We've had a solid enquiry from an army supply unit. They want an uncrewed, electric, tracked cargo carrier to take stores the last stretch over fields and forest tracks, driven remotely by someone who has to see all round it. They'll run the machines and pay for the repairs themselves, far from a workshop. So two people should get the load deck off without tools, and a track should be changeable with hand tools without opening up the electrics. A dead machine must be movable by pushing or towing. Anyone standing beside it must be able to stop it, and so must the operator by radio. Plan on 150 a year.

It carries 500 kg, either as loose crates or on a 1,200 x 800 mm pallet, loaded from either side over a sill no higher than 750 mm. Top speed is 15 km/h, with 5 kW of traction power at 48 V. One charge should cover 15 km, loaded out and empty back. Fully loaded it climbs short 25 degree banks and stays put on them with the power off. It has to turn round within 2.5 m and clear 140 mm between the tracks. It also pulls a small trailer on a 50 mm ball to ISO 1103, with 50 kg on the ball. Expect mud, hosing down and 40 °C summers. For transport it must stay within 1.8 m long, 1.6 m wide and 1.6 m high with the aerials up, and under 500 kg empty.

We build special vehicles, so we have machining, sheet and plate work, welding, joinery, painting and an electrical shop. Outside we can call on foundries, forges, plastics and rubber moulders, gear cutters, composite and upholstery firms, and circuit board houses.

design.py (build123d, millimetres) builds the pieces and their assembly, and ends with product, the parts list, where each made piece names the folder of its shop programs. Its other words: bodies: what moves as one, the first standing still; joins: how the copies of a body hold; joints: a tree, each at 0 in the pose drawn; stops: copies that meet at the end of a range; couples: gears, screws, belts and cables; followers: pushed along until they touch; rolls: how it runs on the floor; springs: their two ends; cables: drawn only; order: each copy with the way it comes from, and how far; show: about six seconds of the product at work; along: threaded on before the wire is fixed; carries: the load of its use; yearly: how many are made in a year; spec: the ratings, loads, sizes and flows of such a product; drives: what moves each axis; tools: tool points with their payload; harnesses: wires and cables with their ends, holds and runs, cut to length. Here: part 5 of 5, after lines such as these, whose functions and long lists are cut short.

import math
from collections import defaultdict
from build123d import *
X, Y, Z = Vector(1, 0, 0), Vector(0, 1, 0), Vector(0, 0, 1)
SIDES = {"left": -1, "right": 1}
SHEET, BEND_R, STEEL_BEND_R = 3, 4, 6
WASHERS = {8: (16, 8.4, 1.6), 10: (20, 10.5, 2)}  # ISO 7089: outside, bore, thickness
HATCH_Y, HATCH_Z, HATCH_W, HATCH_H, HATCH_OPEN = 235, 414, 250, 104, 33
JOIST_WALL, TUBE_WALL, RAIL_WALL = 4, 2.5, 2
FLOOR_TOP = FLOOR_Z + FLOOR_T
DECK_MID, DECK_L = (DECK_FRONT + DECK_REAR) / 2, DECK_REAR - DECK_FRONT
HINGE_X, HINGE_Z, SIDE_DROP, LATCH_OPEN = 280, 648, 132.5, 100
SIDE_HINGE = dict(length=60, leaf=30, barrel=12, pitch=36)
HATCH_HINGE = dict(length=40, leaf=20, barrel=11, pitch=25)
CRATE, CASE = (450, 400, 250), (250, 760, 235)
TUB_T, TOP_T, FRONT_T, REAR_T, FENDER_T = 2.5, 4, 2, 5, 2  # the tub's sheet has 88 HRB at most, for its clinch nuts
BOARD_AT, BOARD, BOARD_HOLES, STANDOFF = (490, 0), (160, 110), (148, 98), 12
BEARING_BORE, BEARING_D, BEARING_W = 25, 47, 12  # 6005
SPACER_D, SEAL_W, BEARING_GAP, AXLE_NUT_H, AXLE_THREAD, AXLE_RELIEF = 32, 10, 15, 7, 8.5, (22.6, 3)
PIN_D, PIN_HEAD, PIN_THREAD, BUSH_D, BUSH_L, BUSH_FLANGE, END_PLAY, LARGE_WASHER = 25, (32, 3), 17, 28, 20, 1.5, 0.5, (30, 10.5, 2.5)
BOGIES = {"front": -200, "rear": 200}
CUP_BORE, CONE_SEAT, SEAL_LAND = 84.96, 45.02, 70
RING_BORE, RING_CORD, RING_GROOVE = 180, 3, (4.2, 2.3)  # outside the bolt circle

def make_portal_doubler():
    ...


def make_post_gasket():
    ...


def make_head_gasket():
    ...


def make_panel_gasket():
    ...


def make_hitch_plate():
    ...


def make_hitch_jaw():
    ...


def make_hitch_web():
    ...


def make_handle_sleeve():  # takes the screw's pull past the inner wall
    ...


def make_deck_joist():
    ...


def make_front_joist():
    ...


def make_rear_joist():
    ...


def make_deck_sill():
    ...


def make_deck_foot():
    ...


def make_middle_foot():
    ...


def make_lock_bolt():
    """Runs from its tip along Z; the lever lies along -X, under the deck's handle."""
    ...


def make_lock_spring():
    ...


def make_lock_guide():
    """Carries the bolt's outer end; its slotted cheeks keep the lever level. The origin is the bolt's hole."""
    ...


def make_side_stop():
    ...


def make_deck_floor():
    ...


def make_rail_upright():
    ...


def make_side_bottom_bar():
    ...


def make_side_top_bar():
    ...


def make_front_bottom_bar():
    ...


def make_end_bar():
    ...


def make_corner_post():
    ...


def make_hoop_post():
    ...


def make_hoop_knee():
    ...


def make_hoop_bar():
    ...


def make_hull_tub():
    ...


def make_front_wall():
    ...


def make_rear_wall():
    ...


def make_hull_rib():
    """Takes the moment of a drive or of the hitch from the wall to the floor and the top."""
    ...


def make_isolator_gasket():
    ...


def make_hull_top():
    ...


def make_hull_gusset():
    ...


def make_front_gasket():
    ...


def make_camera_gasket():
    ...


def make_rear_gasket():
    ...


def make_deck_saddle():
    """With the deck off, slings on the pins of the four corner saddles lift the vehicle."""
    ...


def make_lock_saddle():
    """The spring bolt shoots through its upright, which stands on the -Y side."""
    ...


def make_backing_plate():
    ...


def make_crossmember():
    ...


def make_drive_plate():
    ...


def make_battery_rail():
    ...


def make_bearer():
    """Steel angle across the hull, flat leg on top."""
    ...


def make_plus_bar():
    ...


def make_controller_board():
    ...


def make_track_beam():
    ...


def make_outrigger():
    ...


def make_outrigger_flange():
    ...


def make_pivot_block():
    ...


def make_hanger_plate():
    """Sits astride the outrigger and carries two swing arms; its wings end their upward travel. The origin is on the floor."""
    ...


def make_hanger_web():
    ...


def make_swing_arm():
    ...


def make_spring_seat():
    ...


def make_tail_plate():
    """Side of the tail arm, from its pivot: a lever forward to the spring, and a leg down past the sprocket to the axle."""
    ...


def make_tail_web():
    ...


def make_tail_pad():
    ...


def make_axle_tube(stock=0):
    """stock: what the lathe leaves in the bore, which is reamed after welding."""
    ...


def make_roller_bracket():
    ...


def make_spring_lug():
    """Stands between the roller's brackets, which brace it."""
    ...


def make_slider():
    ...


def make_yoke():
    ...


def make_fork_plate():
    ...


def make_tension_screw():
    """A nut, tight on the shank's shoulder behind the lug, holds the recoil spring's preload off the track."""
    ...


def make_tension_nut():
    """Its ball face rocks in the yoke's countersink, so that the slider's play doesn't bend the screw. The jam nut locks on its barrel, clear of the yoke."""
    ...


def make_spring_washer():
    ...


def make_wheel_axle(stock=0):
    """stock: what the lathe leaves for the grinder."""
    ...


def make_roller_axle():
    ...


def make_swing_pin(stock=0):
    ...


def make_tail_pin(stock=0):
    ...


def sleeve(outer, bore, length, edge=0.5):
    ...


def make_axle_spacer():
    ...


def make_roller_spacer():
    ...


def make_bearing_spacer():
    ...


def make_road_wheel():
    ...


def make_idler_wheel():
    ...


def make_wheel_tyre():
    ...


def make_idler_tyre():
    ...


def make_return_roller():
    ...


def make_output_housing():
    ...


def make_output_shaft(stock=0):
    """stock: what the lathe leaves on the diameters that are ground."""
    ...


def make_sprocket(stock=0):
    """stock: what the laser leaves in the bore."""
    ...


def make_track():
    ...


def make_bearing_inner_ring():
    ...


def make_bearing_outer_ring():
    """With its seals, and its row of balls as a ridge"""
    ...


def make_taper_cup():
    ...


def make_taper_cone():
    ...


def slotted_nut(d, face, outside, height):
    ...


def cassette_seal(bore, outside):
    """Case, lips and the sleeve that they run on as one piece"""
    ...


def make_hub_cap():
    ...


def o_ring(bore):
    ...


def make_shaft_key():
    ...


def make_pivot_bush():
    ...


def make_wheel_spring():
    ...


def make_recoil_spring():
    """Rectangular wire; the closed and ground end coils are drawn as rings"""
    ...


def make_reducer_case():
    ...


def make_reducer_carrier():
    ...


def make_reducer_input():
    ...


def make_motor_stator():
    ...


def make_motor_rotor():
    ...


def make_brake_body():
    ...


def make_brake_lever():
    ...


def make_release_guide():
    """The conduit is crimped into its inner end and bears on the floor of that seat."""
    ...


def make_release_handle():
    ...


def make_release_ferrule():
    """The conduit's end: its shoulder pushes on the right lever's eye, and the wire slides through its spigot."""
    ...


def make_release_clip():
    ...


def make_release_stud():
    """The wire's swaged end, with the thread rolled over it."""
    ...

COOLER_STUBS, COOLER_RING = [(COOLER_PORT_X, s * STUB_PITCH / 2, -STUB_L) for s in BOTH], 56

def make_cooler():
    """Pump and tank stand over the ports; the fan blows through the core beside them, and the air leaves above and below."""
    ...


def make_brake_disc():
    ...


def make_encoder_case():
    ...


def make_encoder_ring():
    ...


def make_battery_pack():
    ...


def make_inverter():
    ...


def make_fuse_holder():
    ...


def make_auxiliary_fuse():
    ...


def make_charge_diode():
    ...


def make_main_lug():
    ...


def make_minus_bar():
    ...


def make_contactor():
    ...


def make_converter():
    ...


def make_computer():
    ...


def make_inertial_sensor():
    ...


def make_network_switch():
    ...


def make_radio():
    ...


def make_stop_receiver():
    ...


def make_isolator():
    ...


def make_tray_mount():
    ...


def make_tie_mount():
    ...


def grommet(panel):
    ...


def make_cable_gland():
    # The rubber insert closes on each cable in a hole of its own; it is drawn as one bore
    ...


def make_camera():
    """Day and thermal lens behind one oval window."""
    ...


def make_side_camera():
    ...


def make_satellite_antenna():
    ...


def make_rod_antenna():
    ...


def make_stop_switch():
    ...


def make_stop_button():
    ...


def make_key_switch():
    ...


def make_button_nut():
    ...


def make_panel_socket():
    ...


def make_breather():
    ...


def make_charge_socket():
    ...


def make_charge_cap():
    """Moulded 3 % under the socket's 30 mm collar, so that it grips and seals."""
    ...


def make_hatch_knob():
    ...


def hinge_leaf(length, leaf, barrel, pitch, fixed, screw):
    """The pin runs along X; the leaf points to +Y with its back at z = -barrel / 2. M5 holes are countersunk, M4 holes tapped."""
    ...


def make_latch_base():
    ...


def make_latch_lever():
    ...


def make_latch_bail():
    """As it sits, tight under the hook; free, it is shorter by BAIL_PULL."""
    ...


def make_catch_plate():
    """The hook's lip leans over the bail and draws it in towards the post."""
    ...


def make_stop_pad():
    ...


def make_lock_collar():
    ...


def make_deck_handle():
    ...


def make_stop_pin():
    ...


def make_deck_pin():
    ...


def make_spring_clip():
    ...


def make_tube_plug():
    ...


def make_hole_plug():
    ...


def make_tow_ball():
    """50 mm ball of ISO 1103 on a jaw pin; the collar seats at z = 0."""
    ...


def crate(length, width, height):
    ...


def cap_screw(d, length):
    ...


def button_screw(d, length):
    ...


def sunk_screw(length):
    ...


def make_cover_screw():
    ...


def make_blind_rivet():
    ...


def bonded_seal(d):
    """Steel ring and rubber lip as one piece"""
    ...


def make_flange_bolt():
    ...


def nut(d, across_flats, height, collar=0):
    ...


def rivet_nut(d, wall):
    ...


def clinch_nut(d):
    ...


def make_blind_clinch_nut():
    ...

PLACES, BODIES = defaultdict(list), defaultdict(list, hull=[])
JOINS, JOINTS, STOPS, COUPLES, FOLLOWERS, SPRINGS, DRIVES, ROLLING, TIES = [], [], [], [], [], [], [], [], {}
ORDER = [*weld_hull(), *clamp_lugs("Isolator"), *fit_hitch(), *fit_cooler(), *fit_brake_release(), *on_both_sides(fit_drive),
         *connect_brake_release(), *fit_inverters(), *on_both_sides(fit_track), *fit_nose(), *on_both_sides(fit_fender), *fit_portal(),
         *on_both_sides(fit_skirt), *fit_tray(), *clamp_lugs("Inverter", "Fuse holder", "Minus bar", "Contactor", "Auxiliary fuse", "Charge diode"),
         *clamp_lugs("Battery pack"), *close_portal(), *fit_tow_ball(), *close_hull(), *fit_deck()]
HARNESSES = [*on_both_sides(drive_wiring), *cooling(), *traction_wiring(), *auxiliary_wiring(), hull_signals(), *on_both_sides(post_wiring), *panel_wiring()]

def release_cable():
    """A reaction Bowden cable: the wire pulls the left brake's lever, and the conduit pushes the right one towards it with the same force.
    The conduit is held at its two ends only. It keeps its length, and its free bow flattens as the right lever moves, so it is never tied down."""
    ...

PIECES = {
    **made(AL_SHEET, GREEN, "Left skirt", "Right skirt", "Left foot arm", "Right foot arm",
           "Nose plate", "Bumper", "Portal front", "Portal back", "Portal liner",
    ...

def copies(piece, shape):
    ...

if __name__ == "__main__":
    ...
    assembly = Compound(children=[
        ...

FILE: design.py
        *copies("Deck joist", make_deck_joist()),  # Deck joist
        *copies("Front joist", make_front_joist()),  # Front joist
        *copies("Rear joist", make_rear_joist()),  # Rear joist
        *copies("Deck sill", make_deck_sill()),  # Deck sill
        *copies("Deck foot", make_deck_foot()),  # Deck foot
        *copies("Middle foot", make_middle_foot()),  # Middle foot
        *copies("Rail upright", make_rail_upright()),  # Rail upright
        *copies("Side bottom bar", make_side_bottom_bar()),  # Side bottom bar
        *copies("Side top bar", make_side_top_bar()),  # Side top bar
        *copies("Front bottom bar", make_front_bottom_bar()),  # Front bottom bar
        *copies("End bar", make_end_bar()),  # End bar
        *copies("Corner post", make_corner_post()),  # Corner post
        *copies("Hoop post", make_hoop_post()),  # Hoop post
        *copies("Hoop knee", make_hoop_knee()),  # Hoop knee
        *copies("Hoop bar", make_hoop_bar()),  # Hoop bar
        *copies("Side stop", make_side_stop()),  # Side stop
        *copies("Lock guide", make_lock_guide()),  # Lock guide
        *copies("Lock bolt", make_lock_bolt()),  # Lock bolt
        *copies("Lock spring", make_lock_spring()),  # Lock spring
        *copies("Deck floor", make_deck_floor()),  # Deck floor
        *copies("Hull tub", make_hull_tub()),  # Hull tub
        *copies("Front wall", make_front_wall()),  # Front wall
        *copies("Rear wall", make_rear_wall()),  # Rear wall
        *copies("Hull top", make_hull_top()),  # Hull top
        *copies("Hull gusset", make_hull_gusset()),  # Hull gusset
        *copies("Backing plate", make_backing_plate()),  # Backing plate
        *copies("Crossmember", make_crossmember()),  # Crossmember
        *copies("Drive plate", make_drive_plate()),  # Drive plate
        *copies("Battery rail", make_battery_rail()),  # Battery rail
        *copies("Bearer", make_bearer()),  # Bearer
        *copies("Hitch plate", make_hitch_plate()),  # Hitch plate
        *copies("Hitch jaw", make_hitch_jaw()),  # Hitch jaw
        *copies("Hitch web", make_hitch_web()),  # Hitch web
        *copies("Track beam", make_track_beam()),  # Track beam
        *copies("Outrigger", make_outrigger()),  # Outrigger
        *copies("Outrigger flange", make_outrigger_flange()),  # Outrigger flange
        *copies("Pivot block", make_pivot_block()),  # Pivot block
        *copies("Hanger plate", make_hanger_plate()),  # Hanger plate
        *copies("Hanger web", make_hanger_web()),  # Hanger web
        *copies("Spring seat", make_spring_seat()),  # Spring seat
        *copies("Tail plate", make_tail_plate()),  # Tail plate
        *copies("Tail web", make_tail_web()),  # Tail web
        *copies("Tail pad", make_tail_pad()),  # Tail pad
        *copies("Axle tube", make_axle_tube()),  # Axle tube
        *copies("Hull rib", make_hull_rib()),  # Hull rib
        *copies("Roller bracket", make_roller_bracket()),  # Roller bracket
        *copies("Spring lug", make_spring_lug()),  # Spring lug
        *copies("Slider", make_slider()),  # Slider
        *copies("Fork plate", make_fork_plate()),  # Fork plate
        *copies("Swing arm", make_swing_arm()),  # Swing arm
        *copies("Deck saddle", make_deck_saddle()),  # Deck saddle
        *copies("Lock saddle", make_lock_saddle()),  # Lock saddle
        *copies("Yoke", make_yoke()),  # Yoke
        *copies("Tension screw", make_tension_screw()),  # Tension screw
        *copies("Tension nut", make_tension_nut()),  # Tension nut
        *copies("Wheel axle", make_wheel_axle()),  # Wheel axle
        *copies("Roller axle", make_roller_axle()),  # Roller axle
        *copies("Swing pin", make_swing_pin()),  # Swing pin
        *copies("Tail pin", make_tail_pin()),  # Tail pin
        *copies("Axle spacer", make_axle_spacer()),  # Axle spacer
        *copies("Roller spacer", make_roller_spacer()),  # Roller spacer
        *copies("Bearing spacer", make_bearing_spacer()),  # Bearing spacer
        *copies("Spring washer", make_spring_washer()),  # Spring washer
        *copies("Handle sleeve", make_handle_sleeve()),  # Handle sleeve
        *copies("Portal doubler", make_portal_doubler()),  # Portal doubler
        *copies("Sprocket", make_sprocket()),  # Sprocket
        *copies("Output shaft", make_output_shaft()),  # Output shaft
        *copies("Road wheel", make_road_wheel()),  # Road wheel
        *copies("Idler wheel", make_idler_wheel()),  # Idler wheel
        *copies("Return roller", make_return_roller()),  # Return roller
        *copies("Output housing", make_output_housing()),  # Output housing
        *copies("Wheel tyre", make_wheel_tyre()),  # Wheel tyre
        *copies("Idler tyre", make_idler_tyre()),  # Idler tyre
        *copies("Front gasket", make_front_gasket()),  # Front gasket
        *copies("Rear gasket", make_rear_gasket()),  # Rear gasket
        *copies("Camera gasket", make_camera_gasket()),  # Camera gasket
        *copies("Isolator gasket", make_isolator_gasket()),  # Isolator gasket
        *copies("Post gasket", make_post_gasket()),  # Post gasket
        *copies("Head gasket", make_head_gasket()),  # Head gasket
        *copies("Panel gasket", make_panel_gasket()),  # Panel gasket
        *copies("Plus bar", make_plus_bar()),  # Plus bar
        *copies("Controller board", make_controller_board()),  # Controller board
        *copies("Track", make_track()),  # Track
        *copies("Wheel bearing inner ring", make_bearing_inner_ring()),  # Wheel bearing inner ring
        *copies("Wheel bearing outer ring", make_bearing_outer_ring()),  # Wheel bearing outer ring
        *copies("Taper bearing outer ring", make_taper_cup()),  # Taper bearing outer ring
        *copies("Taper bearing inner ring", make_taper_cone()),  # Taper bearing inner ring
        *copies("Shaft nut", slotted_nut(45, 56, 65, 10)),  # Shaft nut
        *copies("Axle nut", slotted_nut(25, 32, 38, AXLE_NUT_H)),  # Axle nut
        *copies("Shaft seal", cassette_seal(SEAL_LAND, 90)),  # Shaft seal
        *copies("Wheel seal", cassette_seal(SPACER_D, BEARING_D)),  # Wheel seal
        *copies("Hub cap", make_hub_cap()),  # Hub cap
        *copies("Housing O-ring", o_ring(RING_BORE)),  # Housing O-ring
        *copies("Cooler O-ring", o_ring(COOLER_RING)),  # Cooler O-ring
        *copies("Shaft key", make_shaft_key()),  # Shaft key
        *copies("Pivot bush", make_pivot_bush()),  # Pivot bush
        *copies("Wheel spring", make_wheel_spring()),  # Wheel spring
        *copies("Recoil spring", make_recoil_spring()),  # Recoil spring
        *copies("Reducer case", make_reducer_case()),  # Reducer case
        *copies("Reducer input stage", make_reducer_input()),  # Reducer input stage
        *copies("Reducer carrier", make_reducer_carrier()),  # Reducer carrier
        *copies("Motor stator", make_motor_stator()),  # Motor stator
        *copies("Motor rotor", make_motor_rotor()),  # Motor rotor
        *copies("Brake body", make_brake_body()),  # Brake body
        *copies("Brake disc", make_brake_disc()),  # Brake disc
        *copies("Brake lever", make_brake_lever()),  # Brake lever
        *copies("Release guide", make_release_guide()),  # Release guide
        *copies("Release handle", make_release_handle()),  # Release handle
        *copies("Release ferrule", make_release_ferrule()),  # Release ferrule
        *copies("Release stud", make_release_stud()),  # Release stud
        *copies("Release clip", make_release_clip()),  # Release clip
        *copies("Cooler", make_cooler()),  # Cooler
        *copies("Encoder case", make_encoder_case()),  # Encoder case
        *copies("Encoder ring", make_encoder_ring()),  # Encoder ring
        *copies("Battery pack", make_battery_pack()),  # Battery pack
        *copies("Inverter", make_inverter()),  # Inverter
        *copies("Fuse holder", make_fuse_holder()),  # Fuse holder
        *copies("Auxiliary fuse", make_auxiliary_fuse()),  # Auxiliary fuse
        *copies("Charge diode", make_charge_diode()),  # Charge diode
        *copies("Main lug", make_main_lug()),  # Main lug
        *copies("Minus bar", make_minus_bar()),  # Minus bar
        *copies("Contactor", make_contactor()),  # Contactor
        *copies("Converter", make_converter()),  # Converter
        *copies("Computer", make_computer()),  # Computer
        *copies("Inertial sensor", make_inertial_sensor()),  # Inertial sensor
        *copies("Network switch", make_network_switch()),  # Network switch
        *copies("Radio", make_radio()),  # Radio
        *copies("Stop receiver", make_stop_receiver()),  # Stop receiver
        *copies("Isolator", make_isolator()),  # Isolator
        *copies("Tray mount", make_tray_mount()),  # Tray mount
        *copies("Hull grommet", grommet(TUB_T)),  # Hull grommet
        *copies("Lead grommet", grommet(SHEET)),  # Lead grommet
        *copies("Cable gland", make_cable_gland()),  # Cable gland
        *copies("Gland nut", nut(20, 26, 5)),  # Gland nut
        *copies("Tie mount", make_tie_mount()),  # Tie mount
        *copies("Camera", make_camera()),  # Camera
        *copies("Side camera", make_side_camera()),  # Side camera
        *copies("Satellite antenna", make_satellite_antenna()),  # Satellite antenna
        *copies("Rod antenna", make_rod_antenna()),  # Rod antenna
        *copies("Stop switch", make_stop_switch()),  # Stop switch
        *copies("Stop button", make_stop_button()),  # Stop button
        *copies("Key switch", make_key_switch()),  # Key switch
        *copies("Button nut", make_button_nut()),  # Button nut
        *copies("Panel socket", make_panel_socket()),  # Panel socket
        *copies("Breather", make_breather()),  # Breather
        *copies("Charge socket", make_charge_socket()),  # Charge socket
        *copies("Charge cap", make_charge_cap()),  # Charge cap
        *copies("Hatch knob", make_hatch_knob()),  # Hatch knob
        *copies("Hatch hinge fixed leaf", hinge_leaf(**HATCH_HINGE, fixed=True, screw=4)),  # Hatch hinge fixed leaf
        *copies("Hatch hinge moving leaf", hinge_leaf(**HATCH_HINGE, fixed=False, screw=4)),  # Hatch hinge moving leaf
        *copies("Side hinge fixed leaf", hinge_leaf(**SIDE_HINGE, fixed=True, screw=5)),  # Side hinge fixed leaf
        *copies("Side hinge moving leaf", hinge_leaf(**SIDE_HINGE, fixed=False, screw=5)),  # Side hinge moving leaf
        *copies("Latch base", make_latch_base()),  # Latch base
        *copies("Latch lever", make_latch_lever()),  # Latch lever
        *copies("Latch bail", make_latch_bail()),  # Latch bail
        *copies("Catch plate", make_catch_plate()),  # Catch plate
        *copies("Stop pad", make_stop_pad()),  # Stop pad
        *copies("Lock collar", make_lock_collar()),  # Lock collar
        *copies("Deck handle", make_deck_handle()),  # Deck handle
        *copies("Deck pin", make_deck_pin()),  # Deck pin
        *copies("Stop pin", make_stop_pin()),  # Stop pin
        *copies("Spring clip", make_spring_clip()),  # Spring clip
        *copies("Tube plug", make_tube_plug()),  # Tube plug
        *copies("Tow ball", make_tow_ball()),  # Tow ball
        *copies("Supply crate", crate(*CRATE)),  # Supply crate
        *copies("Supply case", crate(*CASE)),  # Supply case
        *copies("Button screw M5x16", button_screw(5, 16)),  # Button screw M5x16
        *copies("Cap screw M8x25", cap_screw(8, 25)),  # Cap screw M8x25
        *copies("Cap screw M6x65", cap_screw(6, 65)),  # Cap screw M6x65

        *copies("Button screw M4x10", button_screw(4, 10)),  # Button screw M4x10
        *copies("Cap screw M10x40", cap_screw(10, 40)),  # Cap screw M10x40
        *copies("Cap screw M12x35", cap_screw(12, 35)),  # Cap screw M12x35
        *copies("Cap screw M6x16", cap_screw(6, 16)),  # Cap screw M6x16
        *copies("Cap screw M12x25", cap_screw(12, 25)),  # Cap screw M12x25
        *copies("Blind clinch nut M6", make_blind_clinch_nut()),  # Blind clinch nut M6
        *copies("Clinch nut M8", clinch_nut(8)),  # Clinch nut M8
        *copies("Cap screw M6x20", cap_screw(6, 20)),  # Cap screw M6x20
        *copies("Button screw M6x12", button_screw(6, 12)),  # Button screw M6x12
        *copies("Button screw M8x20", button_screw(8, 20)),  # Button screw M8x20
        *copies("Lock nut M8", nut(8, 13, 6.8, 2.4)),  # Lock nut M8
        *copies("Button screw M4x16", button_screw(4, 16)),  # Button screw M4x16
        *copies("Clinch nut M5", clinch_nut(5)),  # Clinch nut M5
        *copies("Button screw M4x12", button_screw(4, 12)),  # Button screw M4x12
        *copies("Cap screw M10x35", cap_screw(10, 35)),  # Cap screw M10x35
        *copies("Lock nut M10", nut(10, 16, 8.4, 3)),  # Lock nut M10
        *copies("Cap screw M10x30", cap_screw(10, 30)),  # Cap screw M10x30
        *copies("Nut M20", nut(20, 30, 18)),  # Nut M20
        *copies("Button screw M8x16", button_screw(8, 16)),  # Button screw M8x16
        *copies("Button screw M8x25", button_screw(8, 25)),  # Button screw M8x25
        *copies("Button screw M10x16", button_screw(10, 16)),  # Button screw M10x16
        *copies("Lock nut M6", nut(6, 10, 5.2, 1.8)),  # Lock nut M6
        *copies("Button screw M5x10", button_screw(5, 10)),  # Button screw M5x10
        *copies("Nut M8", nut(8, 13, 6.8)),  # Nut M8
        *copies("Cap screw M3x8", cap_screw(3, 8)),  # Cap screw M3x8
        *copies("Cap screw M6x10", cap_screw(6, 10)),  # Cap screw M6x10
        *copies("Nut M5", nut(5, 8, 4.7)),  # Nut M5
        *copies("Button screw M4x8", button_screw(4, 8)),  # Button screw M4x8
        *copies("Cover screw", make_cover_screw()),  # Cover screw
        *copies("Cap screw M6x40", cap_screw(6, 40)),  # Cap screw M6x40
        *copies("Countersunk screw M5x25", sunk_screw(25)),  # Countersunk screw M5x25
        *copies("Cap screw M8x30", cap_screw(8, 30)),  # Cap screw M8x30
        *copies("Countersunk screw M5x16", sunk_screw(16)),  # Countersunk screw M5x16
        *copies("Rivet nut M5", rivet_nut(5, TUBE_WALL)),  # Rivet nut M5
        *copies("Long rivet nut M5", rivet_nut(5, JOIST_WALL)),  # Long rivet nut M5
        *copies("Rivet nut M6", rivet_nut(6, RAIL_WALL)),  # Rivet nut M6
        *copies("Rivet nut M8", rivet_nut(8, JOIST_WALL)),  # Rivet nut M8
        *copies("Bonded seal M5", bonded_seal(5)),  # Bonded seal M5
        *copies("Bonded seal M6", bonded_seal(6)),  # Bonded seal M6
        *copies("Bonded seal M8", bonded_seal(8)),  # Bonded seal M8
        *copies("Bonded seal M10", bonded_seal(10)),  # Bonded seal M10
        *copies("Bonded seal M12", bonded_seal(12)),  # Bonded seal M12
        *copies("Hole plug", make_hole_plug()),  # Hole plug
        *copies("Washer M8", sleeve(*WASHERS[8], 0)),  # Washer M8
        *copies("Washer M10", sleeve(*WASHERS[10], 0)),  # Washer M10
        *copies("Large washer M10", sleeve(*LARGE_WASHER, 0)),  # Large washer M10
        *copies("Thin nut M20", nut(20, 30, 10)),  # Thin nut M20
        *copies("Thin nut M16", nut(16, 24, 8)),  # Thin nut M16
        *copies("Thin nut M12", nut(12, 18, 6)),  # Thin nut M12
        *copies("Board standoff", sleeve(4.2, 3, STANDOFF, 0)),  # Board standoff
        *copies("Blind rivet", make_blind_rivet()),  # Blind rivet
        *copies("Flange bolt M12x20", make_flange_bolt()),  # Flange bolt M12x20
    ])

product = {
    "name": "Tracked electric cargo carrier",
    "yearly": 150,
    "pieces": PIECES,
    "bodies": BODIES,
    "joins": JOINS,
    "joints": JOINTS,
    "stops": STOPS,
    "followers": FOLLOWERS,
    "couples": COUPLES,
    "springs": SPRINGS,
    "cables": release_cable(),
    "rolls": {"along": -X, "wheels": ROLLING},
    "drives": DRIVES,
    "tools": [{"on": "Deck floor-1", "at": [DECK_MID, 0, FLOOR_TOP], "payload_kg": 500}],
    "carries": [{"on": ["Deck floor-1"], "newtons": 4900}],
    "harnesses": HARNESSES,
    "order": ORDER,
    "show": [{"move": {"charge hatch": -HATCH_OPEN}, "seconds": 0.4},
             {"move": {"roll": 1400}, "seconds": 2.4},
             {"move": {"roll": 600}, "seconds": 1.6},
             {"move": {f"{side} {end} latch": LATCH_OPEN for side in SIDES for end in BOGIES}, "seconds": 0.7},
             {"move": {f"{side} drop side": SIDE_DROP for side in SIDES}, "seconds": 1.4}],
    "spec": {"grams": 400000,
             "size": [1600, None, 1420], "volts": 48, "watts": 5000, "loads": [{"joint": drive["joint"], "newton_metres": drive["peak"]} for drive in DRIVES]},
}
